**Subject: powered skate for machinery movers, 300 a year**

We equip machinery movers, who hire or buy our gear as a set. They need a battery-powered, radio-controlled machinery skate to carry one end of a machine and tow it through halls where a forklift truck can't turn. We expect to take 300 a year.

It tows 20 t in all, with 10 t on itself and the rest on two of our passive followers. Their load face is 165 mm above the floor, so yours must be too. We'll list it at 48 V, 1.5 kW and 6.3 kN steady pull. It should reach 8 m/min, turn on the spot under its load, and hold machine feet up to 145 mm wide against the pull. One charge must give an hour at full pull. Keep it within 750 x 750 mm and 150 kg. Floors are concrete, dusty and sometimes oily, with steps of up to 5 mm.

The operator walks up to 30 m away. Letting go, pressing stop or losing the signal must cut the drive within half a second, to EN ISO 13849-1, level d. With the power off, the whole load must stay put on a 2% slope.

While a machine is being set down, we also want a loose side support on free rollers that couples to either flank. It carries 3 t of packing, its coupling takes a 2 kN shove, and two people can lift it (50 kg at most). It comes off before driving.

We can pay about 9,000 euros for the set. You are a plate and machining shop, so please plan no single tool above 5,000 euros, and assembly by two fitters.

## Design

## What 10 t and 165 mm leave

The load is 98.1 kN. On four rollers that is 24.5 kN each when the load is centred. The pull of 6.3 kN is 3.2% of the 196 kN towed. The height is spent quickly: 135 mm roller, 4 mm gap, 10 mm deck, 2 mm gap and 14 mm load disc make 165 mm. Everything else must lie beside the rollers or sink into the deck.

## Steering, support and drive

| Choice | Option | At the brief's limits | Result |
|---|---|---|---|
| Steering | Swivelling rollers | Each 135 x 90 roller sweeps a 162 mm circle and needs another actuator | No |
| | Left and right pairs driven separately | Two motors do everything | Chosen |
| Rollers | Two | 49 kN each | No |
| | Four | 24.5 kN each, but they scrub in turns | Chosen |
| Load disc | Greased plain face | 0.1 x 98.1 kN x 0.1 m = 0.98 kN m of drag, against 1.05 kN m of steering torque | No |
| | Thrust ball bearing | Little drag under a centred load | Chosen |
| Final drive | 5/8 in chain on a 108 mm sprocket | 7.8 kN at peak against about 22 kN breaking load, and it needs tensioning | No |
| | Spur gears | No adjustment | Chosen |

The rollers stand at x = ±166 mm on axles 150 mm apart. The motors lie end to end across the nose, and the battery sits behind.

## From motor to floor

Each side has a 750 W, 48 V motor giving 2.39 N m at 3,000 rpm, with a 60:1 gearbox. A 17-tooth pinion drives the 36-tooth front roller gear through an idler, and a second idler passes the drive to the rear roller. The ratio is 60 x 36/17 = 127.

- Speed: 3,000/127 x π x 0.135 = 10 m/min.
- Pull: 2 x 2.39 x 127 x 0.7/0.0675 = 6.3 kN, and twice that for a start.
- Tooth load: 210 N m/0.054 m = 3.9 kN. Bending at the 17-tooth root is 3,900/(25 x 3 x 0.30) = 173 MPa, and double at peak. The gears are therefore case-hardened.

The 104 mm gearbox flange stands from 34 to 138 mm high, just under the deck at 139 mm. Two motors with brakes take about 417 mm of the 428 mm between their webs.

Each roller runs on two spherical roller bearings, which tolerate a bending axle. Their static rating is 61 kN. I estimate 21 kN on the worst at rated torque and 45 kN when steering at peak. Under the load alone the side plate carries 7.47 kN of each roller's share, 95.5 mm from the outer bearing. The fixed 30 mm axle then sees 713 N m/2,651 mm³ = 269 MPa. If the 45 kN fall on the outer bearing, it sees 45 x 78.5 x 95.5/174 = 1,939 N m, or about 730 MPa for seconds. Even toughened 42CrMo4 would come close to its yield there. The skate's axles are therefore 30CrNiMo8, ordered with a yield of at least 1,050 MPa, 1.4 times that stress.

## A disc that may be loaded off centre

The thrust bearing, 100 x 135 x 25, lies in a seat sunk through the deck. A centre pin in a short bronze bush takes the pull. Two stop blocks, 163 mm apart, hold the machine's foot. Two removable end stops, as far apart, close the other two sides. They are 1 mm lower than the blocks, so that a flat base doesn't rest on them.

With all 10 t on the plain block, 94 mm out, the load is outside the ball track's 59 mm radius. The disc then tips by 0.5 mm onto a greased acetal ring in the deck. The ring takes 98.1 x (94 - 59)/(130.5 - 59) = 48 kN. That holds only with the block to one side. Turned fore or aft, the block lies 19 mm beyond the axles and the skate itself would tip, so a load must not rest on one block alone. If one does, two skids under the nose catch the tip, or the battery box's rails, which reach down behind the frame. Both stand 10 mm above the floor, clear of 5 mm steps. Until they touch, the block's top, 118 mm above the axles, leans out by another 118 x 10/155 = 8 mm at the nose or 118 x 10/123 = 10 mm at the tail. The skids then take 98.1 x 27/155 = 17 kN, and the rails 98.1 x 29/123 = 23 kN.

## Plates instead of a casting

Patterns for a frame this size would break the 5,000 euro tool limit. Laser-cut 10 mm plates slot together, locate themselves and are welded. Axle and idler holes in the side plates are bored afterwards, in line with the inner plates. To hold the price, the skate and the side support share one axle diameter, one bearing size and one inner spacer.

| Pieces | Material | Process and what it asks |
|---|---|---|
| Frame and side support plates, lugs, bed bars | S355 | Laser, weld; slots with 0.4 mm play |
| Load disc | 42CrMo4 | Cut from plate, turned, grooved |
| Stop blocks, end stops, centre pin | C45 | Milled; turned |
| Nose skids, ramps | S355 | Milled |
| Roller cores, treads | S355, urethane rubber | Turned; rubber pressed and cured on the core |
| Gears, idlers, pinions | 16MnCr5 | Turned, hobbed, hardened, ground; dowel slots allow for growth |
| Idler pins | 16MnCr5 | Turned, hardened, ground as needle tracks |
| Axles, spacers | 30CrNiMo8 in the skate and 42CrMo4 in the side support, C45 | Ground bar; turned |
| Skirt, gear pans | DC01 | Laser, fold |
| Motor guard, trays, side covers | Aluminium 5052 | Laser; only the guard is folded |
| Battery box, lid | Stainless 304 | Laser, fold |
| Bush, felt, rim ring | Bronze, felt, acetal | Turned; die-cut; laser |

Gearmotors, bearings, seals, battery, driver, switchgear, radio and fans are bought.

## Power, stopping and leads

The 48 V, 60 Ah pack feeds 36 A to the motors and 1.3 A to the rest at rated load: 60/37.3 = 1.6 h.

The receiver's stop relay supplies the plus to the contactor and brakes, and the stop board switches their minus. Either channel alone opens the contactor and drops the brakes. If the contactor welds, the brakes' 4 N m may not stop a motor that peaks at 4.8, so a second contactor is needed, which isn't in the model yet. Loss of signal opens both after 0.3 s. The spring brakes hold 2 x 4 x 127/0.0675 = 15 kN, against 3.9 kN on a 2% slope.

Motor plugs pass through grommets in the front plate. Battery leads run straight from the box into the closed rear bay, away from the rollers. Leads to the two belly trays have at least 150 mm of slack, so a tray can be wired while it is held open.

## The side support

Six free rollers carry a bed level with the deck. It rolls up from the side, and two 14 mm pins join it to the lugs on either flank until it comes off for driving. Two bars welded on the bed, 150 mm apart, keep the packing between the axle lines. If all 3 t stands over one roller, each bearing takes 14.7 kN of its 16 kN static rating, and the tread 29.4 kN.

## Building and servicing it

1. Weld, bore and coat the frame.
2. Lift in the rollers from below and push in their axles from outside.
3. Lift in the gearmotors, then slide the idlers into mesh and fit their pins.
4. Fit the turntable, and screw its retainer on from below.
5. Fit skirt, guard with its skids, and pans; grease the gears and close the side covers.
6. Bolt on the battery box. With the frame on its back, wire and close the trays.
7. Set it upright, then fit the pack and lid.

Axles and idler pins come out sideways after two keeper screws each. Idlers are greased from outside.

## Check against the brief

| Target | Verdict |
|---|---|
| 10 t carried, 20 t towed | Missed until the treads have a compound rated for 28 kN; then to be tested, with the load near the disc's centre; I estimate 210 to 220 MPa in the frame, 0.6 of yield, and 730 MPa in the axles when steering at peak torque, 0.7 of yield |
| Load face 165 mm | Met unloaded; the sag of the treads under 10 t is to be tested |
| 48 V, 1.5 kW | Met, 2 x 750 W |
| 6.3 kN pull | To be tested; no margin, and it assumes 70% efficiency; a shortfall needs a higher gearbox ratio, at most 75:1 for 8 m/min |
| 8 m/min | Met, 10 |
| Turn on the spot under load | Missed above about 4 t, and to be tested below, as the friction is a guess; would the buyer accept 2 m arcs at 10 t? |
| 145 mm feet | Width met, 163 mm between blocks; to be tested with the disc about as drawn, when the pull runs along the blocks. Friction alone would need 6.3/98.1 = 0.064 at 10 t, and 15/98.1 = 0.15 in braking, too much on oil, so the end stops hold the foot: 15,000/(2 x 58) = 129 MPa of shear in one stop's two M10 screws, against about 370 at yield in class 8.8. Missed for a foot longer than 163 mm, which needs them off and must be towed with the blocks across the pull |
| One hour at full pull | Charge met, 1.6 h; 60 x 108/122/37.3 = 1.4 h with the flatter pack; the heat of motors and driver over that hour is to be tested |
| 750 x 750 mm | Met, 680 x 640 over latches and lugs |
| 150 kg | Met; a tally of pieces gives about 133 kg |
| 5 mm steps | Missed without the set's two ramps: climbing on stiff treads takes 49 x 25.5/67.5 = 18.5 kN, peak gives 12.6. The ramps rise 5 mm in 100, and their 0.5 mm toe takes 49 x 8.2/67.5 = 6.0 kN, which makes 12.3 with the 6.3 for towing; to be tested with them and the followers, as that is close to peak and the gear pans clear the floor by 7.5 mm before the treads sag |
| Dust and oil | To be tested; seals, felt and closed pans |
| 30 m radio | To be tested beside a steel machine, with the industrial handset, which is rated for 50 m |
| Stop in 0.5 s, level d | To be tested with the industrial handset, where signal loss acts at 0.3 s; it is the only one in the set, as a light two-stick handset without a stop button would miss this. Level d is missed until the second contactor is in, and then has to be calculated; letting go reaches the driver only through the stop board, and must open both channels too |
| Hold on 2% | Met by the brakes, 15 kN against 3.9 kN; the grip this takes, 3.9/98.1 = 0.04, is to be tested on oil |
| Support: 3 t, 2 kN, 50 kg | 3 t missed until its treads have a compound rated for 29.4 kN; then 3 t and 2 kN to be tested, with the packing between the axle lines, where the welded bars keep it, and across at least two ribs; mass met, about 43 kg |
| 9,000 euros, tools under 5,000 | Not costed, quotes needed before release; served by welded plates, shared axle parts and bought gearmotors |
| 300 a year, two fitters | Not shown; assembly has to be timed, with a hoist to turn the skate over |

Trade-offs that stay open:

- **Scrub.** At a floor friction of 0.7, spinning with 4 t needs 0.7 x 39.2 kN x 0.075 m = 2.06 kN m, and peak torque gives 2.1. With 10 t the skate must turn while rolling, in arcs of about 2 m radius. The axles can't come much closer, as only 15 mm separates the treads.
- **Treads.** 24.5 kN is about twice a usual castor rating for this size. It suits only slow, short moves. The treads need a compound rated for 28 kN, which may cost grip: the pull, 165 mm up, adds 6.3 x 165/150/2 = 3.5 kN to each rear roller. Braking briefly adds 15 x 165/150/2 = 8.3 kN to each front one, which the trials must cover. This need is missed until trials with pressed samples find a compound that holds both the load and the grip.
- **Rim ring.** A load resting on both blocks also presses on the ring. I estimate 220 to 470 N m of drag. How far that lowers the 4 t for spinning has to be worked out.
- **Battery lid.** Its top is 2 mm below the load face, so the machine's base must not reach over it. A flatter pack, 108 mm instead of 122, must sink the lid to deck level, and the lid must then lift off, as the deck would block its hinges. This is missed so far: the two rear latches alone would tip the lid's front edge up, so a way to hold that edge down has to be worked out, and a lower place for the charge meter.

The model below doesn't yet have the second contactor, the flatter pack with its lift-off lid, or the tread compounds for 28 kN in the skate and 29.4 kN in the side support. Next:

1. Find the compounds, work out the lid, add the second contactor and calculate level d.
2. Load-test the skate and side support, and get the buyer's answer.
3. Test the ramps under load; without them the set can't be released.

design.py (build123d, millimetres) builds the pieces and their assembly, and ends with product, the parts list, where each made piece names the folder of its shop programs. Its other words: bodies: what moves as one, the first standing still; joins: how the copies of a body hold; joints: a tree, each at 0 in the pose drawn; stops: copies that meet at the end of a range; couples: gears, screws, belts and cables; followers: pushed along until they touch; rolls: how it runs on the floor; cables: drawn only; order: each copy with the way it comes from, and how far; show: about six seconds of the product at work; along: threaded on before the wire is fixed; beside: lies by the product; carries: the load of its use; yearly: how many are made in a year; spec: the ratings, loads, sizes and flows of such a product; drives: what moves each axis; tools: tool points with their payload. Part 1 of 4:

FILE: design.py
"""Battery-powered, radio-controlled machinery skate, with its outrigger, handset and ramps.


The origin lies on the floor under the load disc. The nose points to -y, and the axles run along x."""
import math

from build123d import *


# ---------------------------------------------------------------- sizes
PITCH = {3: 0.5, 4: 0.7, 5: 0.8, 6: 1, 8: 1.25, 10: 1.5}
TAP_DRILL = {3: 2.5, 4: 3.3, 5: 4.2, 6: 5, 8: 6.8, 10: 8.5}
CLEAR = {3: 3.4, 4: 4.5, 5: 5.5, 6: 6.6, 8: 9, 10: 11}
SINK = {6: 13.5, 8: 18}  # countersinks for ISO 10642
CLINCH_HOLE = {3: 4.2, 4: 5.4}
LEAD_IN = 0.5
SIDES = {"left": 1, "right": -1}  # seen in the direction of travel

# Deck and welded frame
PLATE = 10
SLOT_PLAY = 0.4
FRAME_TOP = 139
DECK_TOP = FRAME_TOP + PLATE
DECK_HALF, DECK_REAR, DECK_CORNER = 186, 188, 6
NOSE_Y, NOSE_HALF, NOSE_CUT, NOSE_STEP = -282, 221, 70, -206
FRAME_HALF = 299  # over the ends of the rear plate and the corner posts
SKIRT_LOW = 79
POST_Y, POST_LEG, POST_ARM = -199, 31, 21
REAR_Y = DECK_REAR - PLATE / 2
SIDE_X = 287
FRAME_LOW = 20  # underside of the centre bays
INNER_X, GEAR_WEB_X, FRONT_Y = 113, 219, -135  # middles of the hidden plates
SIDE_LOW, SIDE_KEEL, SIDE_CHIN = 32, 140, (14, 23)  # lowest edge of a side plate, its rear end, and the cut at its front
REAR_LOW = 52  # rear plate behind the rollers
SPINE_LOW, SPINE_ARM, SPINE_LAP = 10, 63.5, 80  # the spine's arms pass under the middle idlers
CAP_W, CAP_X = 28, (GEAR_WEB_X + PLATE / 2, SIDE_X - PLATE / 2)  # a cap on each arm makes it a T
PIER_LOW = SPINE_ARM - PLATE  # the gear web stands on the spine between its two arches
ARCH_R, GEAR_WEB_LOW, GEAR_WEB_NOSE = 50, 32, 11
SPINE_TAB, POST_TAB, FRONT_TAB = (45, SPINE_ARM), (96, 118), (45, 95)  # tabs, from and to in z
INNER_TAB, REAR_TAB = (45, 85), (92, 118)  # tabs into the rear plate
LUG_YS = (-133, -71, 59, 121)
LUG_T, LUG_R, LUG_X, LUG_Z, LUG_HOLE = 12, 13, 307, 124, 14.5  # the outrigger's eyes clear the side plate by 2, and its pins the frame's ends by 1
LUG_TAB = 12  # height of the tab, which is welded from inside the side plate
RAIL_X, RAIL_W, RAIL_H, RAIL_Z, RAIL_PITCH = 271, 30, 104, 85, 82  # the rails carry the battery box close by its end walls and floor
TAB_T, TAB_L, TAB_W, TAB_END = 5, 26, 20, 4.5  # under the front inner screw of each cover
ACCESS_HOLE = 8

# Rollers and axles
ROLLER_D, ROLLER_W, ROLLER_EDGE = 135, 90, 5
AXLE_Z = ROLLER_D / 2
AXLE_YS = (-75, 75)
ROLLER_GAP = 3
ROLLER_X = INNER_X + PLATE / 2 + ROLLER_GAP  # inner face
DRIVE_CORE_D, IDLE_CORE_D, CORE_BORE = 104, 88, 65
# Drive rollers: spherical roller bearings 21306, C0 61 kN. With 10 t, the worst sees 21 kN at rated torque, and 45 kN when steering at peak torque.
# Outrigger: ball bearings 6306-2RS, of the same sizes.
BEARING_D, BEARING_OD, BEARING_W, BEARING_SUNK = 30, 72, 19, 10
BEARING_SEAT, SEAT_LEAD_IN = BEARING_OD - 0.03, 1  # N7
CIRCLIP_T, CIRCLIP_GROOVE, CIRCLIP_SLOT = 2.5, 75, 2.65  # circlip DIN 472 72 x 2.5
AXLE_D, AXLE_END, AXLE_CHAMFER = BEARING_D - 0.04, 12, 1.5
AXLE_X = INNER_X - PLATE / 2
SIDE_FACE = SIDE_X + PLATE / 2
AXLE_L = SIDE_FACE + AXLE_END - AXLE_X
END_PLAY = 0.5  # at each end of a stack, between welded and coated plates
SPACER_BORE, SPACER_D, SPACER_FLANGE = 30.2, 40, (56, 2)
COLLAR_PLAY, COLLAR_T, COLLAR_BACK = 1, 2, 3  # a collar centres each loose spacer in its bore until the axle comes through
SEAL_W, LIP_GRIP = 7, 0.8  # shaft seals DIN 3760 AS, on the spacers
SHORT_SPACER_L = ROLLER_GAP + BEARING_SUNK - END_PLAY
LONG_SPACER_X = ROLLER_X + ROLLER_W - BEARING_SUNK
INNER_SPACER_L = ROLLER_W - 2 * (BEARING_SUNK + BEARING_W)  # between the inner rings
LONG_SPACER_L = SIDE_X - PLATE / 2 - LONG_SPACER_X - END_PLAY
KEEPER_L, KEEPER_W, KEEPER_T, KEEPER_PITCH = 50, 20, 6, 30  # axle holder after DIN 15058
KEEPER_SLOT, KEEPER_DEPTH, KEEPER_PLAY = KEEPER_T + 0.5, 4, 0.1

# Gear train: 60 x 36 / 17 = 127 to 1, so 3000 rpm gives 10 m/min
MODULE, PRESSURE_ANGLE, BACKLASH, ROOT_R = 3, 20, 0.12, 1.1
WHEEL_TEETH, IDLER_TEETH, PINION_TEETH, GEARBOX_RATIO = 36, 17, 17, 60
GEAR_W, HUB_FILLET = 25, 1
MIDDLE_SPREAD = 0.6  # added to both centre distances of the middle idler, as the loaded axles lift the wheel gears toward it
GEAR_X = GEAR_WEB_X + PLATE / 2 + 5  # inner face of the teeth, clear of the motor screws
HUB_D, HUB_L, HUB_BORE, SPIGOT_D, SPIGOT_L = 96, GEAR_X - ROLLER_X - ROLLER_W, 62, BEARING_OD - 0.1, BEARING_SUNK - 0.2
GEAR_PCD, GEAR_SCREWS, GEAR_THREAD = 84, 6, 16
DOWEL_D, DOWEL_DRILL, DOWEL_L, DOWEL_DEPTH, DOWEL_ANGLES = 6, 5.8, 20, 11, (30, 210)
DOWEL_SLOT = (DOWEL_D + 0.4, DOWEL_D + 0.03)  # radial, in the gear, which grows in the quench: the spigot centres it and the dowels drive
NEEDLE_BEARING_BORE = 20  # shaft diameter, inside the needles
NEEDLE_BEARING_OD = 26  # outside diameter, once pressed in
NEEDLE_BEARING_L = 20  # width
NEEDLE_BEARING_NEEDLE = 2  # needle diameter
NEEDLE_BEARING_N = 26  # needles
NEEDLE_BEARING_WALL = 1.0  # cup wall
IDLER_BOSS_D, IDLER_BOSS_L, IDLER_BORE = 34, 4.8, NEEDLE_BEARING_OD - 0.03  # the boss runs in grease on a bare face of the gear web
IDLER_SEAL_W = 4  # a sealing ring G 20 x 26 x 4 on each side of the needles
PIN_D, PIN_X = NEEDLE_BEARING_BORE - 0.03, GEAR_WEB_X - PLATE / 2
PIN_L = SIDE_FACE + AXLE_END - PIN_X
PIN_STEP = GEAR_X + GEAR_W + END_PLAY - PIN_X  # from here on the pin is as thick as an axle; its shoulder keeps the idler in mesh
GREASE_HOLE, GREASE_Z = 3, GEAR_X + (GEAR_W - IDLER_BOSS_L) / 2 - PIN_X  # the cross hole lies level, out of the loaded zone
NIPPLE_D, NIPPLE_PITCH, NIPPLE_L, NIPPLE_THREAD = 8, 1, 5.5, 9  # grease nipple DIN 71412 A M8 x 1
GREASE_WAY = PIN_L - GREASE_Z + GREASE_HOLE
PINION_L, PINION_BOSS_D = 30, 40
MOTOR_AT = (-198, 86)  # y and z; the flange clears the front tread by 3.5

# Gearmotor, size 104
FLANGE, FLANGE_T, FLANGE_CORNER, FLANGE_PCD, PILOT_D, PILOT_L = 104, 10, 8, 120, 50, 2
FLANGE_PITCH = FLANGE_PCD / math.sqrt(2)
MOTOR_X = GEAR_WEB_X - PLATE / 2
GEARBOX_D, GEARBOX_L, MOTOR_D, MOTOR_L = 90, 80, 96, 88
SHAFT_D, COLLAR_D, SHAFT_SLOT, SEAL_GRIP = 25, 30, 33, 1.8
COLLAR_L = GEAR_X - MOTOR_X
SPLINES, SPLINE_ROOT, SPLINE_W, SPLINE_PLAY = 6, 21, 5, 0.04  # spline ISO 14, 6 x 21 x 25: 40 MPa on its flanks at rated torque, 95 when the brake falls in
SPLINE_SLOT = SPLINE_W + 0.06  # H11, for a hub that is hardened after broaching
# Two taper roller bearings 32006 back to back, C0 44 kN: the pinion puts 10 kN on the front one at rated torque, and 20 at peak
OUTPUT_OD, OUTPUT_W, OUTPUT_ZS = 55, 17, (-42, -23)
BRAKE_D, BRAKE_L, BRAKE_PCD, BRAKE_DISC, BRAKE_PLATE = 87, 36.3, 72, 6, 5
MOTOR_FRONT, MOTOR_TAIL = -GEARBOX_L, -GEARBOX_L - MOTOR_L
SHAFT_END, CABLE_BOSS = COLLAR_L + PINION_L - 0.5, MOTOR_D / 2 + 6
MOTOR_PLUG_D, MOTOR_PLUG_L, MOTOR_SOCKET_D, MOTOR_SOCKET_L, MOTOR_SOCKET_FLAT = 20, 32, 16, 9, 7  # it passes through the grommets, and is plugged in behind the front plate
MOTOR_RPM, MOTOR_TORQUE, EFFICIENCY = 3000, 2.39, 0.7

# Turntable
DISC_D, DISC_T, DISC_TOP, DISC_TURN = 290, 14, 165, 13.5
DISC_LOW = DISC_TOP - DISC_T
DISC_EDGE = 1
GROOVE_EYE, GROOVE_FIRST, GROOVE_LAST, GROOVES, GROOVE_DEPTH = 15, 30, 133, 11, 0.7
GROOVE_RADII = [GROOVE_EYE] + [round(GROOVE_FIRST + k * (GROOVE_LAST - GROOVE_FIRST) / (GROOVES - 1), 1) for k in range(GROOVES)]
WEDGE_X, WEDGE_L, WEDGE_W, WEDGE_TIP, WEDGE_H, WEDGE_R = -77, 208, 37, 8, 20, 40  # the tapered stop block
WEDGE_HOLES, WEDGE_BORE, WEDGE_SUNK = ((-14, -37), (-20, 0), (-14, 37)), 18, 11
BAR_X, BAR_L, BAR_W, BAR_H = 94, 140, 16, WEDGE_H  # the plain stop block; a flat base lies on both
BAR_HOLES, BAR_THREAD = (-50, 0, 50), 14  # screwed from below
BLOCK_EDGE = 1
END_X, END_GAP, END_L, END_W, END_H, END_PITCH = 4.5, 163, 100, 24, 19, 64  # two removable end stops, 1 lower than the blocks, so that a flat base doesn't lie on them
THRUST_D, THRUST_OD, THRUST_H, THRUST_BALL, THRUST_BALLS = 100, 135, 25, 13.5, 24  # thrust ball bearing 51120
SEAT_D, SEAT_BORE, SEAT_LOW, SEAT_TOP = 148, 136, 102, 145.9
SEAT_FLOOR = DISC_LOW - THRUST_H
DECK_HOLE = SEAT_D + 0.4
BUSH_BORE, BUSH_OD, BUSH_PRESS, BUSH_L, BUSH_FLANGE = 40, 46, 0.06, 12, (54, 3)  # short, so that it takes the pull and leaves tilt to the rim ring
KING_D, KING_FLANGE_T, KING_SUNK, KING_PCD, KING_SCREWS, KING_THREAD = 39.8, 10, 2, 76, 6, 7.5  # centre pin; it still runs free when the bush has closed in
KING_FLANGE = THRUST_D - 0.02
KING_TOP, KING_LOW = DISC_LOW + KING_SUNK, SEAT_LOW - 0.7
RETAINER_D, RETAINER_T, RETAINER_PITCH, RETAINER_THREAD = 56, 6, 27, 16
FELT_D, FELT_BORE, FELT_T = SEAT_D, SEAT_BORE + 1, 6  # squeezed by 15%
# A load beyond the balls' track tips the disc onto a greased slide ring in the deck: 10 t on one block puts 48 kN and about 13 MPa on it
RIM_D, RIM_BORE, RIM_T, RIM_GAP, RIM_PLAY = 286, 236, 3, 0.5, 0.5  # the gap leaves room for a low thrust bearing and for the sag of the disc
RIM_LOW = DISC_LOW - RIM_GAP - RIM_T

# Sheet-metal covers
SHEET, BEND_R = 2, 2
COVER_X, COVER_Y = (DECK_HALF + 1, SIDE_FACE + 4), (NOSE_STEP + 1, DECK_REAR)
COVER_SCREW_XS, COVER_SCREW_YS, COVER_THREAD = (197, SIDE_X), (POST_Y, REAR_Y), 8
SKIRT_INSET, WING_L = 3, 93
SKIRT_Y = NOSE_Y + SKIRT_INSET
SKIRT_HALF = NOSE_HALF - SKIRT_INSET * math.tan(math.radians(22.5))
SKIRT_TOP = FRAME_TOP - SHEET - BEND_R
LIP_W, LIP_HALF, LIP_HOLE, LIP_SCREW_XS = 19, 185, 12, (-160, 0, 160)  # lip under the deck
WING_LIP, SKIRT_THREAD = (70, 86), 7
PANEL_W, PANEL_H, PANEL_Z, PANEL_T, PANEL_PITCH = 364, 46, 106, 1.5, (342, 33)
WINDOW_W, WINDOW_H = 320, 34
GRILLE_AT, GRILLE_Z, GRILLE_PITCH = 47, 107, (46, 40)  # along the corner face, its height, and its screws
# A fan on the motor guard blows on each motor's ribs; the air leaves by the corner grilles and the guard's floor
FAN_X, FAN_UP, FAN_S, FAN_T, FAN_PITCH, FAN_BORE, FAN_HUB, FAN_HOLE, FAN_SCREW_L = 90, 34, 50, 10, 40, 47, 25, 3.2, 9.5
CLIP_X, CLIP_S, CLIP_HOLD = 40, 10, 3  # on the guard, for the fans' leads
GRILLE_W, GRILLE_H, GRILLE_T, GRILLE_RADII, GRILLE_SLOT = 58, 52, 1.5, (9, 15, 21), 4
GUARD_HALF, GUARD_REAR, GUARD_KNEE, GUARD_SLOPE = 200, -146, -235, 51  # under the motors
GUARD_LOW, GUARD_TOP = GEAR_WEB_LOW - SHEET, SKIRT_LOW + 1.5  # it reaches up behind the skirt, and backs it
GUARD_EAR, GUARD_SLOT, GUARD_SLOTS, GUARD_SLOT_PITCH = 280, (50, 6), 11, 20
FLAP_SLOPE, FLAP_KNEE, FLAP_FOOT, FLAP_HEAD = 72, 19.5, (50, 98), 14  # before each pinion; measured from and along the corner face
GUARD_SCREW_YS = (MOTOR_AT[0] - 24, MOTOR_AT[0] + 24)
SKID_LOW, SKID_L, SKID_W, SKID_BEVEL, SKID_BORE, SKID_FLOOR = 10, 76, 20, 6, 11, 3  # under the nose; the box rails reach down as low
TRAY_T, TRAY_HALF, TRAY_GAP, TRAY_SCREW_YS, EDGE_THREAD = 3, INNER_X + PLATE / 2, 1, (-115, -25, 25, 160), 11  # two trays under the electrics, 3 clear of the rollers
BAY_HALF = TRAY_HALF + 7  # the cross plates are level this far
PAN_T, PAN_R, PAN_GAP, PAN_KNEE, PAN_SLOPE = 1.5, 1.5, 1.5, 92, 23.5  # a pan shuts each greased gear train off from the floor
PAN_LOW = AXLE_Z - MODULE * (WHEEL_TEETH + 2) / 2 - PAN_GAP - PAN_T
PAN_X, PAN_Y = (GEAR_WEB_X + PLATE / 2 + PAN_GAP, SIDE_FACE + PAN_T), (GUARD_REAR + 3, REAR_Y - PLATE / 2 - 1)
PAN_TOP, PAN_SCREW_YS, PAN_SCREW_Z = 46, (-120, -45, 45, 120), 39

# Battery box
BOX_T, BOX_R = 1.5, 1.5
BOX_L, BOX_W, BOX_Y = 572, 188, DECK_REAR + PLATE
BOX_LOW = 28
BOX_FLOOR, BOX_MID, BOX_END = BOX_LOW + BOX_T, BOX_Y + BOX_W / 2, BOX_L / 2
LID_L, LID_H, LID_TOP, LID_GAP, LID_OPEN = 580, 14, 163, 1, 103  # the box stays outside the load's outline
LID_T, LID_R = 2, 2
LID_LOW = LID_TOP - LID_H
HINGE_X, HINGE_L, HINGE_W, HINGE_T, HINGE_K, HINGE_PIN, HINGE_KNUCKLES = 211, 50, 24, 1.2, 5, 2.6, 5
LATCH_X, CATCH_Z = 142, LID_LOW + 1.2
LATCH_W, LATCH_T, LATCH_WIRE, LATCH_REACH, LATCH_TAIL = 18, 1, 2, 17, 31  # toggle latch 50 x 18
LATCH_PIVOT, LATCH_BAIL, LATCH_THROW = 6.2, 4.6, 5
PACK_L, PACK_W, PACK_H, PACK_AT = 410, 160, 122, (-51, 302)
PAD_SIZE, PAD_FITTED, PAD_PITCH, PAD_R = (40, PACK_W - 10, 4), 2.7, 300, 5  # two strips, squeezed by a third with about 300 N
LID_PAD_SIZE, LID_PAD_Y = (300, 22, 10), 370  # squeezed by a third on the pack's rear edge, it keeps about 70 N on each latch
PACK_LOW, PACK_END = BOX_FLOOR + PAD_FITTED, PACK_AT[0] + PACK_L / 2
STRAP_W, STRAP_FOOT, STRAP_GAP = 30, 25, 1.5
HANDLE_L, HANDLE_W, HANDLE_T, HANDLE_END, HANDLE_RISE, HANDLE_PITCH = 260, 25, 1.5, 25, 4, 86  # the pack's two webbing handles, lying flat
ANGLE_L, ANGLE_FOOT, ANGLE_H, ANGLE_Y = 300, 18, 25, PACK_AT[1] - PACK_W / 2 - 0.5  # keeps the pack from sliding forward
STUD_XS = [PACK_AT[0] + s * (PACK_L / 2 + 18) for s in (-1, 1)]

# Electrics
GROMMET_HOLE, GROMMET_BORE, GROMMET_OD, GROMMET_LIP = 30, 24, 34, 2.2
FEED_X, FEED_Z = 80, 110  # the way from the box straight into the closed rear bay
LOOM_X, FRONT_LOOM_Z, SPINE_LOOM_Z = 78, MOTOR_AT[1], 77  # the ways to the motors
DRIVER_AT, DRIVER_SIZE, DRIVER_PITCH = (0, 66), (190, 84, 38), (170, 64)
DRIVER_STUDS, DRIVER_SOCKET_Y, SIGNAL_SOCKET_X = [(-6, 26), (24, 26)], -14, 44
STUD_H, FOOT_THREAD, SOCKET_W = 14, 9, 16
CONTACTOR_AT, CONTACTOR_SIZE, CONTACTOR_PITCH, CONTACTOR_POLES = (10, 148), (64, 42, 55), 48, 32
CONVERTER_AT, CONVERTER_SIZE, CONVERTER_PITCH, CONVERTER_SOCKETS = (-66, 145), (72, 54, 30), 56, 40
RECEIVER_AT, RECEIVER_SIZE, RECEIVER_PITCH, RECEIVER_SOCKETS = (82, -85), (44, 80, 26), 28, 50
BOARD_AT, BOARD_L, BOARD_W, BOARD_T, BOARD_PITCH, BOARD_HOLE, STANDOFF_L = (0, -68), 110, 70, 1.6, (100, 60), 3.2, 10
BOARD_Z = FRAME_LOW - TRAY_T + STANDOFF_L
SOCKETS = {"supply": (-36, 27), "contactor": (-18, 26), "driver": (30, 27), "receiver": (46, 8),
           "right brake": (-36, -27), "right fan": (-12, -27), "left fan": (12, -27), "left brake": (36, -27)}
FUSE_AT, FUSE_SIZE, FUSE_PITCH = (217, 294), (32, 92, 22), 60
BRANCH_AT, BRANCH_SIZE, BRANCH_PITCH = (258, 294), (22, 52, 16), 38  # the fuse of the thin leads
ISOLATOR_AT, ISOLATOR_S, ISOLATOR_D, ISOLATOR_PITCH, ISOLATOR_DEEP, ISOLATOR_POLES = (252, 92), 68, 48, 54, 22, 24  # the rear coupling pin passes over its knob
METER_AT, METER_D, METER_DEEP = (320, 120), 28, 22
INLET_AT, INLET_D, INLET_DEEP = (325, 70), 20, 18  # charging socket GX20
AERIAL_AT, AERIAL_D, AERIAL_DEEP = (360, 112), 12, 14
PLUG_AT, PLUG_SIZE, PLUG_POLES, PLUG_SUNK, PLUG_GRIP = (338, 125), (32, 40, 20), 18, 20, 0.06
CHARGE_PLUG_AT, CHARGE_PLUG_SIZE = (360, INLET_AT[1]), (14, 16, 9)

OUTRIGGER_AT = (-350, -590)
RIB_PITCH = ROLLER_W + 2 * ROLLER_GAP + PLATE
RIB_YS = [(k - 1.5) * RIB_PITCH for k in range(4)]
BED_W, BED_L, BED_R, GRIP_W, GRIP_SLOT = 240, 420, 32, 16, 24
BED_BAR_L, BED_BAR_S = 300, 10  # two bars keep the packing between the axles; the outrigger is drawn lying on them
RIB_AXLE, RIB_LOBE, RIB_WAIST, RIB_HEEL, RIB_LUG, RIB_LAP = DECK_TOP - AXLE_Z, 34, 92, 138, 180, 50
IDLE_AXLE_L, IDLE_THREAD = 3 * RIB_PITCH + PLATE + 2 * END_PLAY, 22  # the end washers leave the axle afloat
COUPLING_AT, COUPLING_D, COUPLING_L, COUPLING_HOLE, COUPLING_END = (225, 106), 14, 140, 4, 6.4  # pins ISO 2340 B, each through two ribs and two lugs
R_CLIP_D, R_CLIP_L = 3.2, 60
RAMP_AT, RAMP_PITCH, RAMP_W, RAMP_L, RAMP_H, RAMP_TOE = (70, -550), 110, 200, 100, 5, 0.5
PENDANT_AT, PENDANT_H, PENDANT_GUARD, PENDANT_WAIST, PENDANT_PANEL = (300, -450), 55, 78, 56, (98, 126, 14)

BASE = (Align.CENTER, Align.CENTER, Align.MIN)
HANG = (Align.CENTER, Align.CENTER, Align.MAX)


# ---------------------------------------------------------------- layout
def pitch_radius(teeth):
    return MODULE * teeth / 2


def polar(r, angle):
    return r * math.cos(math.radians(angle)), r * math.sin(math.radians(angle))


def bearing_to(a, b):
    return math.degrees(math.atan2(b[1] - a[1], b[0] - a[0]))


def idler_between(a, teeth_a, b, teeth_b, spread=0):
    """Centre of the idler that meshes from above with the gears at a and b."""
    near, far, span = pitch_radius(teeth_a + IDLER_TEETH) + spread, pitch_radius(teeth_b + IDLER_TEETH) + spread, math.dist(a, b)
    dy, dz = polar(near, bearing_to(a, b) + math.degrees(math.acos((near**2 + span**2 - far**2) / (2 * near * span))))
    return a[0] + dy, a[1] + dz


def meshed(a, teeth_a, spin_a, b, teeth_b):
    """Angle at which the gear at b meshes with the gear at a."""
    line = bearing_to(a, b)
    return line + 180 + 180 / teeth_b - (spin_a - line) * teeth_a / teeth_b


AXLES = [(y, AXLE_Z) for y in AXLE_YS]
IDLERS = [idler_between(MOTOR_AT, PINION_TEETH, AXLES[0], WHEEL_TEETH), idler_between(AXLES[0], WHEEL_TEETH, AXLES[1], WHEEL_TEETH, MIDDLE_SPREAD)]
IDLER_SPINS = [meshed(AXLES[0], WHEEL_TEETH, 0, at, IDLER_TEETH) for at in IDLERS]
WHEEL_SPINS = [0, meshed(IDLERS[1], IDLER_TEETH, IDLER_SPINS[1], AXLES[1], WHEEL_TEETH)]
PINION_SPIN = meshed(IDLERS[0], IDLER_TEETH, IDLER_SPINS[0], MOTOR_AT, PINION_TEETH)
KEEPER_OFF = KEEPER_W / 2 - KEEPER_DEPTH + KEEPER_PLAY
PINS, KEEPER_WAYS = AXLES + IDLERS, (1, 1, -1, 1)  # each keeper lies above its pin, but the front idler's below
KEEPERS = [(y, z + way * (AXLE_D / 2 + KEEPER_OFF)) for (y, z), way in zip(PINS, KEEPER_WAYS)]
KEEPER_HOLES = [(y + s * KEEPER_PITCH / 2, z) for y, z in KEEPERS for s in (-1, 1)]


def corners(length, width, at=(0, 0)):
    return [(at[0] + a * length / 2, at[1] + b * width / 2) for a in (-1, 1) for b in (-1, 1)]


def pair(pitch, at=(0, 0)):
    return [(at[0] + s * pitch / 2, at[1]) for s in (-1, 1)]


def both_halves(half):
    """An outline that is symmetric about x = 0, from its half on +x."""
    return [*half, *[(-x, y) for x, y in reversed(half)]]


def on_wing(side, along, inward=0):
    """A point in plan, measured along a corner face of the skirt from its front bend."""
    return side * (SKIRT_HALF + (along - inward) / math.sqrt(2)), SKIRT_Y + (along + inward) / math.sqrt(2)


MOTOR_BOLTS = corners(FLANGE_PITCH, FLANGE_PITCH, MOTOR_AT)
SKIRT_SCREWS = [(x, SKIRT_Y + LIP_HOLE) for x in LIP_SCREW_XS] + [on_wing(s, sum(WING_LIP) / 2, LIP_HOLE) for s in (-1, 1)]
BOARD_TRAY_SCREWS, DRIVER_TRAY_SCREWS = ([(s * INNER_X, y) for s in (-1, 1) for y in ys] for ys in (TRAY_SCREW_YS[:2], TRAY_SCREW_YS[2:]))
GUARD_SCREWS = [(s * GEAR_WEB_X, y) for s in (-1, 1) for y in GUARD_SCREW_YS]
PAN_SCREWS = [(y, PAN_SCREW_Z) for y in PAN_SCREW_YS]
BOX_SCREWS = corners(2 * RAIL_X, RAIL_PITCH, (0, RAIL_Z))
UNIT_SCREWS = [*corners(*DRIVER_PITCH, DRIVER_AT), *pair(CONTACTOR_PITCH, CONTACTOR_AT), *pair(CONVERTER_PITCH, CONVERTER_AT)]
RECEIVER_SCREWS = pair(RECEIVER_PITCH, RECEIVER_AT)
FUSE_SCREWS = [(FUSE_AT[0], FUSE_AT[1] + s * FUSE_PITCH / 2) for s in (-1, 1)]
BRANCH_SCREWS = [(BRANCH_AT[0], BRANCH_AT[1] + s * BRANCH_PITCH / 2) for s in (-1, 1)]
ISOLATOR_SCREWS = corners(ISOLATOR_PITCH, ISOLATOR_PITCH, ISOLATOR_AT)
WEDGE_SCREWS = [(WEDGE_X + x, y) for x, y in WEDGE_HOLES]
BAR_SCREWS = [(BAR_X, y) for y in BAR_HOLES]
END_SCREWS = corners(END_PITCH, END_GAP + END_W, (END_X, 0))
KING_HOLES = [polar(KING_PCD / 2, 360 * k / KING_SCREWS) for k in range(KING_SCREWS)]
RETAINER_HOLES = [(0, s * RETAINER_PITCH / 2) for s in (-1, 1)]
GEAR_HOLES = [polar(GEAR_PCD / 2, 360 * k / GEAR_SCREWS) for k in range(GEAR_SCREWS)]
DOWEL_HOLES = [polar(GEAR_PCD / 2, angle) for angle in DOWEL_ANGLES]
PENDANT_STICKS, PENDANT_TOGGLES = [(0, s * 38) for s in (-1, 1)], [(-27, y) for y in (-23, -8, 8, 23)]
PENDANT_SCREWS, PENDANT_LEDS, SPEED_KNOB = corners(84, 108) + pair(90), [(7, y) for y in (-12, -4, 4, 12)], (32, 22)


# ---------------------------------------------------------------- features
def drill_depth(size, depth):
    """Depth of the full tap-drill diameter under a thread of that depth."""
    return depth + 2 * PITCH[size]


def blind_hole(steps):
    """A drilled hole along -z: steps of (diameter, depth), ending in the drill's point."""
    outline, top = [(0, 0)], 0
    for d, depth in steps:
        outline += [(d / 2, -top), (d / 2, -depth)]
        top = depth
    with BuildPart(mode=Mode.PRIVATE) as hole:
        with BuildSketch(Plane.XZ):
            Polygon(*outline, (0, -top - steps[-1][0] / 2 * math.tan(math.radians(20))), align=None)
        revolve(axis=Axis.Z)
    return hole.part


def tapped_hole(size, depth):
    return blind_hole([(size, depth), (TAP_DRILL[size], drill_depth(size, depth))])


def bored_hole(d):
    """Through a plate on z = 0, with a lead-in on both faces."""
    r = d / 2
    with BuildPart(mode=Mode.PRIVATE) as hole:
        with BuildSketch(Plane.XZ):
            Polygon((0, 0), (r + LEAD_IN, 0), (r, LEAD_IN), (r, PLATE - LEAD_IN), (r + LEAD_IN, PLATE), (0, PLATE), align=None)
        revolve(axis=Axis.Z)
    return hole.part


def in_edge(x, y, way):
    """Place of a hole in a plate's upper (way 1) or lower (way -1) edge."""
    return Location(Plane((x, y, PLATE / 2), z_dir=(0, way, 0)))


def from_below(points, z=0):
    return [Location((x, y, z), (180, 0, 0)) for x, y in points]


def rims(part, d, z):
    """The round edges of diameter d about the z axis at height z."""
    return part.edges().filter_by(GeomType.CIRCLE).filter_by(lambda e: abs(e.radius - d / 2) < 1e-3 and (e.arc_center - Vector(0, 0, z)).length < 1e-3)


def at_corners(sketch, points):
    return sketch.vertices().filter_by(lambda v: any(math.dist((v.X, v.Y), p) < 1e-3 for p in points))


def span(x0, x1, y0, y1):
    """A rectangle between limits."""
    return Pos((x0 + x1) / 2, (y0 + y1) / 2) * Face.make_rect(abs(x1 - x0), abs(y1 - y0))


def slot_for(x, tab, thickness=PLATE):
    return span(x - (thickness + SLOT_PLAY) / 2, x + (thickness + SLOT_PLAY) / 2, tab[0] - SLOT_PLAY / 2, tab[1] + SLOT_PLAY / 2)


def bent_section(points, thickness, radius):
    """Section of a bent sheet whose one face follows the points; the metal lies to their left."""
    points = [Vector(p) for p in points]
    lefts = [(b - a).normalized().rotate(Axis.Z, 90) for a, b in zip(points, points[1:])]
    mitres = [lefts[0], *[(a + b) / (1 + a.dot(b)) for a, b in zip(lefts, lefts[1:])], lefts[-1]]
    others = [p + m * thickness for p, m in zip(points, mitres)]
    with BuildSketch(mode=Mode.PRIVATE) as section:
        Polygon(*[(p.X, p.Y) for p in points + others[::-1]], align=None)
        for k, (a, b) in enumerate(zip(lefts, lefts[1:]), 1):
            inner, outer = (others[k], points[k]) if a.cross(b).Z > 0 else (points[k], others[k])
            fillet(at_corners(section, [(inner.X, inner.Y)]), radius)
            fillet(at_corners(section, [(outer.X, outer.Y)]), radius + thickness)
    return section.sketch


def gear_outline(teeth):
    """Hobbed involute teeth; the first is centred on +x."""
    alpha, r = math.radians(PRESSURE_ANGLE), pitch_radius(teeth)
    base, tip, root, deep = r * math.cos(alpha), r + MODULE, r - 1.25 * MODULE, 1.25 * MODULE - ROOT_R
    corner = math.pi * MODULE / 4 + BACKLASH / 2 - deep * math.tan(alpha) - ROOT_R / math.cos(alpha)
    flank = []  # radius, and angle from the middle of the tooth
    for lean in map(math.radians, (0, 25, 45, 58, 66)):  # the fillet that the hob's corner leaves
        x, y = r - deep - ROOT_R * math.cos(lean), deep * math.tan(lean) + ROOT_R * math.sin(lean)
        flank.append((math.hypot(x, y), math.pi / teeth - math.atan2(y, x) + (deep * math.tan(lean) - corner) / r))
    for k in range(1, 6):  # the involute
        radius = flank[4][0] + (tip - flank[4][0]) * k / 5
        roll = math.acos(base / radius)
        flank.append((radius, (math.pi * MODULE / 2 - BACKLASH) / (2 * r) + math.tan(alpha) - alpha - math.tan(roll) + roll))
    with BuildSketch(mode=Mode.PRIVATE) as outline:
        with BuildLine():
            for turn in (360 * k / teeth for k in range(teeth)):
                rising, falling = ([polar(radius, turn + s * math.degrees(angle)) for radius, angle in flank] for s in (-1, 1))
                Spline(*rising)
                ThreePointArc(rising[-1], polar(tip, turn), falling[-1])
                Spline(*falling)
                ThreePointArc(falling[0], polar(root, turn + 180 / teeth), polar(root, turn + 360 / teeth - math.degrees(flank[0][1])))
        make_face()
    return outline.sketch


# ---------------------------------------------------------------- welded frame
def make_deck():
    tip = NOSE_HALF + NOSE_CUT
    with BuildPart() as deck:
        with BuildSketch() as plan:
            Polygon(*both_halves([(NOSE_HALF, NOSE_Y), (tip, NOSE_Y + NOSE_CUT), (tip, NOSE_STEP), (DECK_HALF, NOSE_STEP), (DECK_HALF, DECK_REAR)]), align=None)
            fillet(at_corners(plan, pair(2 * DECK_HALF, (0, DECK_REAR))), DECK_CORNER)
            fillet(at_corners(plan, pair(2 * NOSE_HALF, (0, NOSE_Y)) + pair(2 * tip, (0, NOSE_Y + NOSE_CUT))), 4)
            Circle(DECK_HOLE / 2, mode=Mode.SUBTRACT)
        extrude(amount=PLATE)
        with BuildSketch(Plane.XY.offset(PLATE)):  # the rim ring's groove
            Circle(RIM_D / 2 + RIM_PLAY)
            Circle(RIM_BORE / 2 - RIM_PLAY, mode=Mode.SUBTRACT)
        extrude(amount=RIM_LOW - DECK_TOP, mode=Mode.SUBTRACT)
        with Locations(*from_below(SKIRT_SCREWS)):
            add(tapped_hole(4, SKIRT_THREAD), mode=Mode.SUBTRACT)
    return deck.part


def make_spine():
    arm, end, bay = GEAR_WEB_X - PLATE / 2, SIDE_X - PLATE / 2, BAY_HALF
    with BuildPart() as spine:
        with BuildSketch() as face:
            Polygon(*both_halves([(bay, FRAME_LOW), (bay + 30, SPINE_LOW), (end - 35, SPINE_LOW), (end, SIDE_LOW), (end, SPINE_TAB[0]), (SIDE_FACE, SPINE_TAB[0]),
                                  (SIDE_FACE, SPINE_ARM), (arm, SPINE_ARM), (arm, FRAME_TOP)]), align=None)
            add(span(-(SEAT_D + SLOT_PLAY) / 2, (SEAT_D + SLOT_PLAY) / 2, SEAT_LOW, FRAME_TOP), mode=Mode.SUBTRACT)
            with Locations((0, SEAT_LOW)):  # room for the retainer
                RectangleRounded(RETAINER_D + 12, 2 * RETAINER_T + 6, 5, mode=Mode.SUBTRACT)
            for s in (-1, 1):
                add([slot_for(s * INNER_X, (SPINE_LAP + SLOT_PLAY / 2, FRAME_TOP)), span(s * CAP_X[0], s * CAP_X[1], PIER_LOW, SPINE_ARM)], mode=Mode.SUBTRACT)
            with Locations(*pair(2 * LOOM_X, (0, SPINE_LOOM_Z))):
                Circle(GROMMET_HOLE / 2, mode=Mode.SUBTRACT)
        extrude(amount=PLATE)
    return spine.part


def make_arm_cap():
    """The side plate is drawn up against it, so it sets the width of the gear bay."""
    with BuildPart() as cap:
        with BuildSketch():
            Rectangle(CAP_X[1] - CAP_X[0], CAP_W)
        extrude(amount=PLATE)
    return cap.part


def make_front_plate():
    half = INNER_X + PLATE / 2
    with BuildPart() as plate:
        with BuildSketch():
            add(span(-half, half, FRAME_LOW, FRAME_TOP))
            for s in (-1, 1):
                add(slot_for(s * INNER_X, FRONT_TAB), mode=Mode.SUBTRACT)
            with Locations(*[(x, FRONT_LOOM_Z) for x in (-LOOM_X, 0, LOOM_X)]):
                Circle(GROMMET_HOLE / 2, mode=Mode.SUBTRACT)
        extrude(amount=PLATE)
    return plate.part


def make_rear_plate():
    with BuildPart() as plate:
        with BuildSketch() as face:
            Polygon(*both_halves([(BAY_HALF, FRAME_LOW), (BAY_HALF + REAR_LOW - FRAME_LOW, REAR_LOW), (RAIL_X, REAR_LOW), (FRAME_HALF, SKIRT_LOW), (FRAME_HALF, FRAME_TOP)]), align=None)
            fillet(at_corners(face, pair(2 * FRAME_HALF, (0, FRAME_TOP))), 4)
            for s in (-1, 1):
                add([slot_for(s * INNER_X, INNER_TAB), slot_for(s * GEAR_WEB_X, REAR_TAB), slot_for(s * SIDE_X, REAR_TAB)], mode=Mode.SUBTRACT)
            with Locations((FEED_X, FEED_Z)):
                Circle(GROMMET_HOLE / 2, mode=Mode.SUBTRACT)
        extrude(amount=PLATE)
        with Locations(*[in_edge(s * x, FRAME_TOP, 1) for s in (-1, 1) for x in COVER_SCREW_XS]):
            add(tapped_hole(4, COVER_THREAD), mode=Mode.SUBTRACT)
    return plate.part


def make_inner_web():
    front, rear = FRONT_Y + PLATE / 2, REAR_Y - PLATE / 2
    with BuildPart() as web:
        with BuildSketch():
            add([span(front, rear, FRAME_LOW, FRAME_TOP), span(front - PLATE, front, *FRONT_TAB), span(rear, rear + PLATE, *INNER_TAB)])
            add(slot_for(0, (FRAME_LOW, SPINE_LAP - SLOT_PLAY / 2)), mode=Mode.SUBTRACT)
        extrude(amount=PLATE)
        with Locations(*AXLES):
            add(bored_hole(BEARING_D), mode=Mode.SUBTRACT)
        with Locations(*[in_edge(y, FRAME_LOW, -1) for y in TRAY_SCREW_YS]):
            add(tapped_hole(5, EDGE_THREAD), mode=Mode.SUBTRACT)
    return web.part


def make_gear_web(seat=PILOT_D):
    """Carries the gearmotor and the inner ends of the idler pins; the gear hubs pass through its two arches."""
    front, rear = MOTOR_AT[0] - FLANGE / 2 - 1, REAR_Y - PLATE / 2
    with BuildPart() as web:
        with BuildSketch() as face:
            Polygon((front, GEAR_WEB_LOW), (AXLE_YS[0], GEAR_WEB_LOW), (AXLE_YS[0], PIER_LOW), (AXLE_YS[1], PIER_LOW), (AXLE_YS[1], GEAR_WEB_LOW),
                    (rear, GEAR_WEB_LOW), (rear, FRAME_TOP), (front, FRAME_TOP), align=None)
            chamfer(at_corners(face, [(front, GEAR_WEB_LOW)]), GEAR_WEB_NOSE)
            add(span(rear, rear + PLATE, *REAR_TAB))
            with Locations(*[(y, 0) for y in AXLE_YS]):
                SlotCenterToCenter(2 * AXLE_Z, 2 * ARCH_R, rotation=90, mode=Mode.SUBTRACT)
            add(slot_for(0, (PIER_LOW, SPINE_ARM - SLOT_PLAY / 2)), mode=Mode.SUBTRACT)
            add(span(MOTOR_AT[0] - SHAFT_SLOT / 2, MOTOR_AT[0] + SHAFT_SLOT / 2, 0, MOTOR_AT[1]), mode=Mode.SUBTRACT)  # the motor's shaft comes up this slot
        extrude(amount=PLATE)
        with Locations(MOTOR_AT):
            Hole(seat / 2)
        with Locations(*MOTOR_BOLTS):
            Hole(CLEAR[8] / 2)
        with Locations(*IDLERS):
            add(bored_hole(NEEDLE_BEARING_BORE), mode=Mode.SUBTRACT)
        with Locations(*[in_edge(y, GEAR_WEB_LOW, -1) for y in GUARD_SCREW_YS]):
            add(tapped_hole(5, EDGE_THREAD), mode=Mode.SUBTRACT)
    return web.part


def make_side_plate():
    front, rear = POST_Y + PLATE / 2, REAR_Y - PLATE / 2
    with BuildPart() as plate:
        with BuildSketch() as face:
            Polygon((front, SIDE_LOW + SIDE_CHIN[1]), (front + SIDE_CHIN[0], SIDE_LOW), (SIDE_KEEL, SIDE_LOW), (rear, REAR_LOW), (rear, FRAME_TOP), (front, FRAME_TOP), align=None)
            fillet(at_corners(face, [(front + SIDE_CHIN[0], SIDE_LOW)]), 15)
            add([span(front - PLATE, front, *POST_TAB), span(rear, rear + PLATE, *REAR_TAB)])
            add(slot_for(0, (SPINE_TAB[0] + SLOT_PLAY / 2, SPINE_TAB[1])), mode=Mode.SUBTRACT)
            for y in LUG_YS:
                add(slot_for(y, (LUG_Z - LUG_TAB / 2, LUG_Z + LUG_TAB / 2), LUG_T), mode=Mode.SUBTRACT)
            with Locations(*MOTOR_BOLTS[2:]):  # a driver reaches the two rear motor screws through these
                Circle(ACCESS_HOLE / 2, mode=Mode.SUBTRACT)
        extrude(amount=PLATE)
        with Locations(*PINS):
            add(bored_hole(BEARING_D), mode=Mode.SUBTRACT)
        with Locations(*KEEPER_HOLES):
            Hole(6 / 2)
        with Locations(*PAN_SCREWS):
            Hole(4 / 2)
    return plate.part


def make_corner_post():
    """Ties the side plate's front end to the gear web, over the pinion."""
    web, leg, arm = GEAR_WEB_X + PLATE / 2, FRAME_HALF - POST_LEG, FRAME_TOP - POST_ARM
    with BuildPart() as post:
        with BuildSketch() as face:
            Polygon((web, arm), (leg, arm), (leg, SKIRT_LOW), (FRAME_HALF, SKIRT_LOW), (FRAME_HALF, FRAME_TOP), (web, FRAME_TOP), align=None)
            fillet(at_corners(face, [(leg, arm), (FRAME_HALF, SKIRT_LOW), (FRAME_HALF, FRAME_TOP)]), 4)
            add(slot_for(SIDE_X, POST_TAB), mode=Mode.SUBTRACT)
        extrude(amount=PLATE)
        with Locations(in_edge(COVER_SCREW_XS[1], FRAME_TOP, 1)):
            add(tapped_hole(4, COVER_THREAD), mode=Mode.SUBTRACT)
    return post.part


def make_lug():
    root = SIDE_FACE - LUG_X
    with BuildPart() as lug:
        with BuildSketch():
            Circle(LUG_R)
            add(span(root - LUG_R, root, -LUG_R, LUG_R), mode=Mode.SUBTRACT)
            add([span(root, 0, -LUG_R, LUG_R), span(root - PLATE + 1, root, -LUG_TAB / 2, LUG_TAB / 2)])
            Circle(LUG_HOLE / 2, mode=Mode.SUBTRACT)
        extrude(amount=LUG_T)
    return lug.part


def make_box_rail():
    with BuildPart() as rail:
        with BuildSketch():
            with Locations((0, (RAIL_H / 2 + SKID_LOW - RAIL_Z) / 2)):  # its low end catches the tail if the skate tips back
                RectangleRounded(RAIL_W, RAIL_H / 2 + RAIL_Z - SKID_LOW, 5)
        extrude(amount=PLATE)
        with GridLocations(0, RAIL_PITCH, 1, 2):
            Hole(8 / 2)
    return rail.part


def make_cover_tab():
    with BuildPart() as tab:
        with BuildSketch():
            with Locations((TAB_END - TAB_L / 2, 0)):
                RectangleRounded(TAB_L, TAB_W, 3)
        extrude(amount=TAB_T)
        Hole(4 / 2)
    return tab.part


def make_bearing_seat():
    top, floor = SEAT_TOP - SEAT_LOW, SEAT_FLOOR - SEAT_LOW
    with BuildPart() as seat:
        Cylinder(SEAT_D / 2, top, align=BASE)
        with Locations((0, 0, top)):
            CounterBoreHole(BUSH_OD / 2, SEAT_BORE / 2, top - floor)
        chamfer(rims(seat, SEAT_D, top) + rims(seat, SEAT_BORE, top) + rims(seat, BUSH_OD, floor) + rims(seat, SEAT_D, 0), LEAD_IN)
    return seat.part


# ---------------------------------------------------------------- turntable
def make_load_disc():
    with BuildPart() as disc:
        Cylinder(DISC_D / 2, DISC_T, align=BASE)
        Cylinder(THRUST_D / 2, KING_SUNK, align=BASE, mode=Mode.SUBTRACT)
        chamfer(rims(disc, DISC_D, 0) + rims(disc, DISC_D, DISC_T), DISC_EDGE)
        with BuildSketch(Plane.XZ):
            with Locations(*[(r, DISC_T) for r in GROOVE_RADII]):
                RegularPolygon(GROOVE_DEPTH, 4)
        revolve(axis=Axis.Z, mode=Mode.SUBTRACT)
        with Locations(*from_below(KING_HOLES, KING_SUNK)):
            add(tapped_hole(6, KING_THREAD), mode=Mode.SUBTRACT)
        with Locations(*WEDGE_SCREWS, *END_SCREWS):
            Hole(10 / 2)
        with Locations(*from_below(BAR_SCREWS)):
            CounterSinkHole(CLEAR[8] / 2, SINK[8] / 2, counter_sink_angle=90)
    return disc.part


def wedge_outline():
    with BuildSketch(mode=Mode.PRIVATE) as plan:
        Polygon((0, -WEDGE_L / 2), (0, WEDGE_L / 2), (-WEDGE_TIP, WEDGE_L / 2), (-WEDGE_W, 0), (-WEDGE_TIP, -WEDGE_L / 2), align=None)
        fillet(at_corners(plan, [(-WEDGE_W, 0)]), WEDGE_R)
    return plan.sketch


def make_tapered_block():
    with BuildPart() as block:
        extrude(wedge_outline(), WEDGE_H)
        chamfer(block.edges().group_by(Axis.Z)[-1], BLOCK_EDGE)
        with Locations(*[(x, y, WEDGE_H) for x, y in WEDGE_HOLES]):
            CounterBoreHole(CLEAR[10] / 2, WEDGE_BORE / 2, WEDGE_SUNK)
    return block.part


def make_plain_block():
    with BuildPart() as block:
        Box(BAR_W, BAR_L, BAR_H, align=BASE)
        chamfer(block.edges().group_by(Axis.Z)[-1], BLOCK_EDGE)
        with Locations(*from_below([(0, y) for y in BAR_HOLES])):
            add(tapped_hole(8, BAR_THREAD), mode=Mode.SUBTRACT)
    return block.part


def make_end_stop():
    with BuildPart() as stop:
        Box(END_L, END_W, END_H, align=BASE)
        chamfer(stop.edges().group_by(Axis.Z)[-1], BLOCK_EDGE)
        with Locations(*[(x, y, END_H) for x, y in pair(END_PITCH)]):
            CounterBoreHole(CLEAR[10] / 2, WEDGE_BORE / 2, WEDGE_SUNK - WEDGE_H + END_H)
    return stop.part


def make_centre_pin():
    top = KING_TOP - KING_LOW
    with BuildPart() as pin:
        Cylinder(KING_D / 2, top, align=BASE)
        with Locations((0, 0, top)):
            Cylinder(KING_FLANGE / 2, KING_FLANGE_T, align=HANG)
        chamfer(rims(pin, KING_D, 0) + rims(pin, KING_FLANGE, top) + rims(pin, KING_FLANGE, top - KING_FLANGE_T), LEAD_IN)
        with Locations(*KING_HOLES):
            Hole(CLEAR[6] / 2)
        with Locations(*from_below(RETAINER_HOLES)):
            add(tapped_hole(6, RETAINER_THREAD), mode=Mode.SUBTRACT)
    return pin.part


def stepped_sleeve(steps):
    """A spacer on an axle. steps: its outside diameters with their lengths, from z = 0 up."""
    with BuildPart() as ring:
        top = 0
        for d, length in steps:
            with Locations((0, 0, top)):
                Cylinder(d / 2, length, align=BASE)
            top += length
        Hole(SPACER_BORE / 2)
        chamfer(ring.edges().group_by(Axis.Z)[0] + ring.edges().group_by(Axis.Z)[-1], LEAD_IN)
    return ring.part


def collared(length, bore, back):
    """The steps of a spacer whose collar lies in that bore, so far back from its end."""
    return [(SPACER_D, back), (bore - COLLAR_PLAY, COLLAR_T), (SPACER_D, length - back - COLLAR_T)]


INNER_SPACER = collared(INNER_SPACER_L, CORE_BORE, (INNER_SPACER_L - COLLAR_T) / 2)
LONG_SPACER = collared(LONG_SPACER_L, HUB_BORE, COLLAR_BACK)
OUTRIGGER_SPACER = [(SPACER_FLANGE[0], 2 * SPACER_FLANGE[1]), *collared(SHORT_SPACER_L - 2 * SPACER_FLANGE[1], BEARING_OD, 0)[1:]]


def flanged_sleeve(outside, bore, length, flange):
    """flange: its diameter and thickness, at z = 0."""
    with BuildPart() as ring:
        Cylinder(flange[0] / 2, flange[1], align=BASE)
        Cylinder(outside / 2, length, align=BASE)
        Hole(bore / 2)
        chamfer(rims(ring, bore, length) + rims(ring, outside, length) + rims(ring, bore, 0), LEAD_IN)
    return ring.part


def make_centre_bush():
    return flanged_sleeve(BUSH_OD + BUSH_PRESS, BUSH_BORE, BUSH_L + BUSH_FLANGE[1], BUSH_FLANGE)


def make_retainer():
    with BuildPart() as retainer:
        Cylinder(RETAINER_D / 2, RETAINER_T, align=BASE)
        with Locations(*from_below(RETAINER_HOLES)):
            CounterSinkHole(CLEAR[6] / 2, SINK[6] / 2, counter_sink_angle=90)
    return retainer.part

def make_felt_ring():
    with BuildPart() as ring:
        Cylinder(FELT_D / 2, FELT_T, align=BASE)
        Hole(FELT_BORE / 2)
    return ring.part


def make_rim_ring():
    with BuildPart() as ring:
        Cylinder(RIM_D / 2, RIM_T, align=BASE)
        Hole(RIM_BORE / 2)
    return ring.part


# ---------------------------------------------------------------- rollers and gears
def roller_core(outside):
    with BuildPart() as core:
        Cylinder(outside / 2, ROLLER_W, align=BASE)
        with Locations((0, 0, ROLLER_W), *from_below([(0, 0)])):
            CounterBoreHole(CORE_BORE / 2, BEARING_SEAT / 2, BEARING_SUNK + BEARING_W)
        chamfer(rims(core, BEARING_SEAT, 0) + rims(core, BEARING_SEAT, ROLLER_W), SEAT_LEAD_IN)
    return core.part


def make_drive_core():
    with BuildPart() as core:
        add(roller_core(DRIVE_CORE_D))
        with Locations((0, 0, BEARING_SUNK)):
            Cylinder(CIRCLIP_GROOVE / 2, CIRCLIP_SLOT, align=HANG, mode=Mode.SUBTRACT)
        with Locations(*[(x, y, ROLLER_W) for x, y in GEAR_HOLES]):
            add(tapped_hole(6, GEAR_THREAD), mode=Mode.SUBTRACT)
        with Locations(*[(x, y, ROLLER_W) for x, y in DOWEL_HOLES]):
            add(blind_hole([(DOWEL_D, DOWEL_DEPTH), (DOWEL_DRILL, DOWEL_DEPTH + 1)]), mode=Mode.SUBTRACT)
    return core.part


def make_idle_core():
    return roller_core(IDLE_CORE_D)


def tread(core):
    with BuildPart() as tyre:
        Cylinder(ROLLER_D / 2, ROLLER_W, align=BASE)
        fillet(tyre.edges().filter_by(GeomType.CIRCLE), ROLLER_EDGE)
        Hole(core / 2)
    return tyre.part


def make_drive_tread():
    return tread(DRIVE_CORE_D)


def make_idle_tread():
    return tread(IDLE_CORE_D)


def keyed_pin(length):
    """A pin with a slot for its keeper, on +x near the outer end."""
    with BuildPart() as pin:
        Cylinder(AXLE_D / 2, length, align=BASE)
        chamfer(pin.edges().filter_by(GeomType.CIRCLE), AXLE_CHAMFER)
        with Locations((AXLE_D / 2, 0, length - AXLE_END + KEEPER_T / 2)):
            Box(2 * KEEPER_DEPTH, AXLE_D, KEEPER_SLOT, mode=Mode.SUBTRACT)
    return pin.part


def make_drive_axle():
    return keyed_pin(AXLE_L)


def make_idler_pin():
    """The needles run on its thin end, and are greased through it."""
    with BuildPart() as pin:
        add(keyed_pin(PIN_L))
        Cylinder(AXLE_D, PIN_STEP, align=BASE, mode=Mode.SUBTRACT)
        Cylinder(PIN_D / 2, PIN_STEP, align=BASE)
        fillet(rims(pin, PIN_D, PIN_STEP), LEAD_IN)
        chamfer(rims(pin, PIN_D, 0), AXLE_CHAMFER)
        chamfer(rims(pin, AXLE_D, PIN_STEP), LEAD_IN)
        with Locations((0, 0, PIN_L)):
            add(blind_hole([(NIPPLE_D, NIPPLE_THREAD), (NIPPLE_D - NIPPLE_PITCH, GREASE_WAY)]), mode=Mode.SUBTRACT)
        with BuildSketch(Plane.XZ):
            with Locations((0, GREASE_Z)):
                Circle(GREASE_HOLE / 2)
        extrude(amount=PIN_D, mode=Mode.SUBTRACT)
    return pin.part


def make_keeper():
    with BuildPart() as keeper:
        with BuildSketch():
            RectangleRounded(KEEPER_L, KEEPER_W, 3)
            with Locations(*pair(KEEPER_PITCH)):
                Circle(CLEAR[6] / 2, mode=Mode.SUBTRACT)
        extrude(amount=KEEPER_T)
    return keeper.part


def make_short_spacer():
    return flanged_sleeve(SPACER_D, SPACER_BORE, SHORT_SPACER_L, SPACER_FLANGE)


def make_long_spacer():
    return stepped_sleeve(LONG_SPACER)


def make_inner_spacer():
    return stepped_sleeve(INNER_SPACER)


def make_outrigger_spacer():
    return stepped_sleeve(OUTRIGGER_SPACER)


def dowel_slots():
    with BuildSketch() as slots:
        for at, angle in zip(DOWEL_HOLES, DOWEL_ANGLES):
            with Locations(at):
                SlotOverall(*DOWEL_SLOT, rotation=angle)
    return slots.sketch


def make_wheel_gear():
    """Its spigot centres it in the roller's bearing bore, and keeps that bearing in."""
    with BuildPart() as gear:
        with BuildSketch(Plane.XY.offset(HUB_L)):
            add(gear_outline(WHEEL_TEETH))
        extrude(amount=GEAR_W)
        Cylinder(HUB_D / 2, HUB_L, align=BASE)
        Cylinder(SPIGOT_D / 2, SPIGOT_L, align=HANG)
        Hole(HUB_BORE / 2)
        fillet(rims(gear, HUB_D, HUB_L), HUB_FILLET)
        fillet(rims(gear, SPIGOT_D, 0), LEAD_IN)
        chamfer(rims(gear, SPIGOT_D, -SPIGOT_L) + rims(gear, HUB_BORE, HUB_L + GEAR_W), LEAD_IN)
        with Locations(*GEAR_HOLES):
            Hole(CLEAR[6] / 2)
        with Locations(*from_below(DOWEL_HOLES)):
            add(blind_hole([(DOWEL_DRILL, DOWEL_DEPTH + 1)]), mode=Mode.SUBTRACT)
        extrude(dowel_slots(), DOWEL_DEPTH, dir=(0, 0, 1), mode=Mode.SUBTRACT)
    return gear.part


def make_idler():
    with BuildPart() as gear:
        extrude(gear_outline(IDLER_TEETH), GEAR_W, dir=(0, 0, 1))
        Cylinder(IDLER_BOSS_D / 2, IDLER_BOSS_L, align=HANG)
        Hole(IDLER_BORE / 2)
        fillet(rims(gear, IDLER_BOSS_D, 0), HUB_FILLET)
        chamfer(rims(gear, IDLER_BORE, GEAR_W) + rims(gear, IDLER_BORE, -IDLER_BOSS_L), LEAD_IN)
    return gear.part


def make_pinion():
    """It is centred on the roots of the splines. The broach leaves R0.25 in their corners, which are drawn sharp"""
    with BuildPart() as gear:
        extrude(gear_outline(PINION_TEETH), GEAR_W, dir=(0, 0, 1))
        Cylinder(PINION_BOSS_D / 2, PINION_L, align=BASE)
        Hole(SPLINE_ROOT / 2)
        fillet(rims(gear, PINION_BOSS_D, GEAR_W), HUB_FILLET)
        chamfer(rims(gear, SPLINE_ROOT, 0) + rims(gear, SPLINE_ROOT, PINION_L), LEAD_IN)
        with BuildSketch():
            with PolarLocations(SHAFT_D / 4, SPLINES):
                Rectangle(SHAFT_D / 2, SPLINE_SLOT)
        extrude(amount=PINION_L, mode=Mode.SUBTRACT)
    return gear.part


# ---------------------------------------------------------------- covers
def wing_plane(side, along=GRILLE_AT, z=GRILLE_Z):
    """On the outside of one of the skirt's corner faces, with its z pointing out and its y up."""
    return Plane((*on_wing(side, along), z), x_dir=(1, side, 0), z_dir=(side, -1, 0))


def across_wing(side, along):
    """Square to one of the corner faces, with its x pointing in and its y up from the floor."""
    return Plane((*on_wing(side, along), 0), x_dir=(-side, 1, 0), z_dir=(1, side, 0))
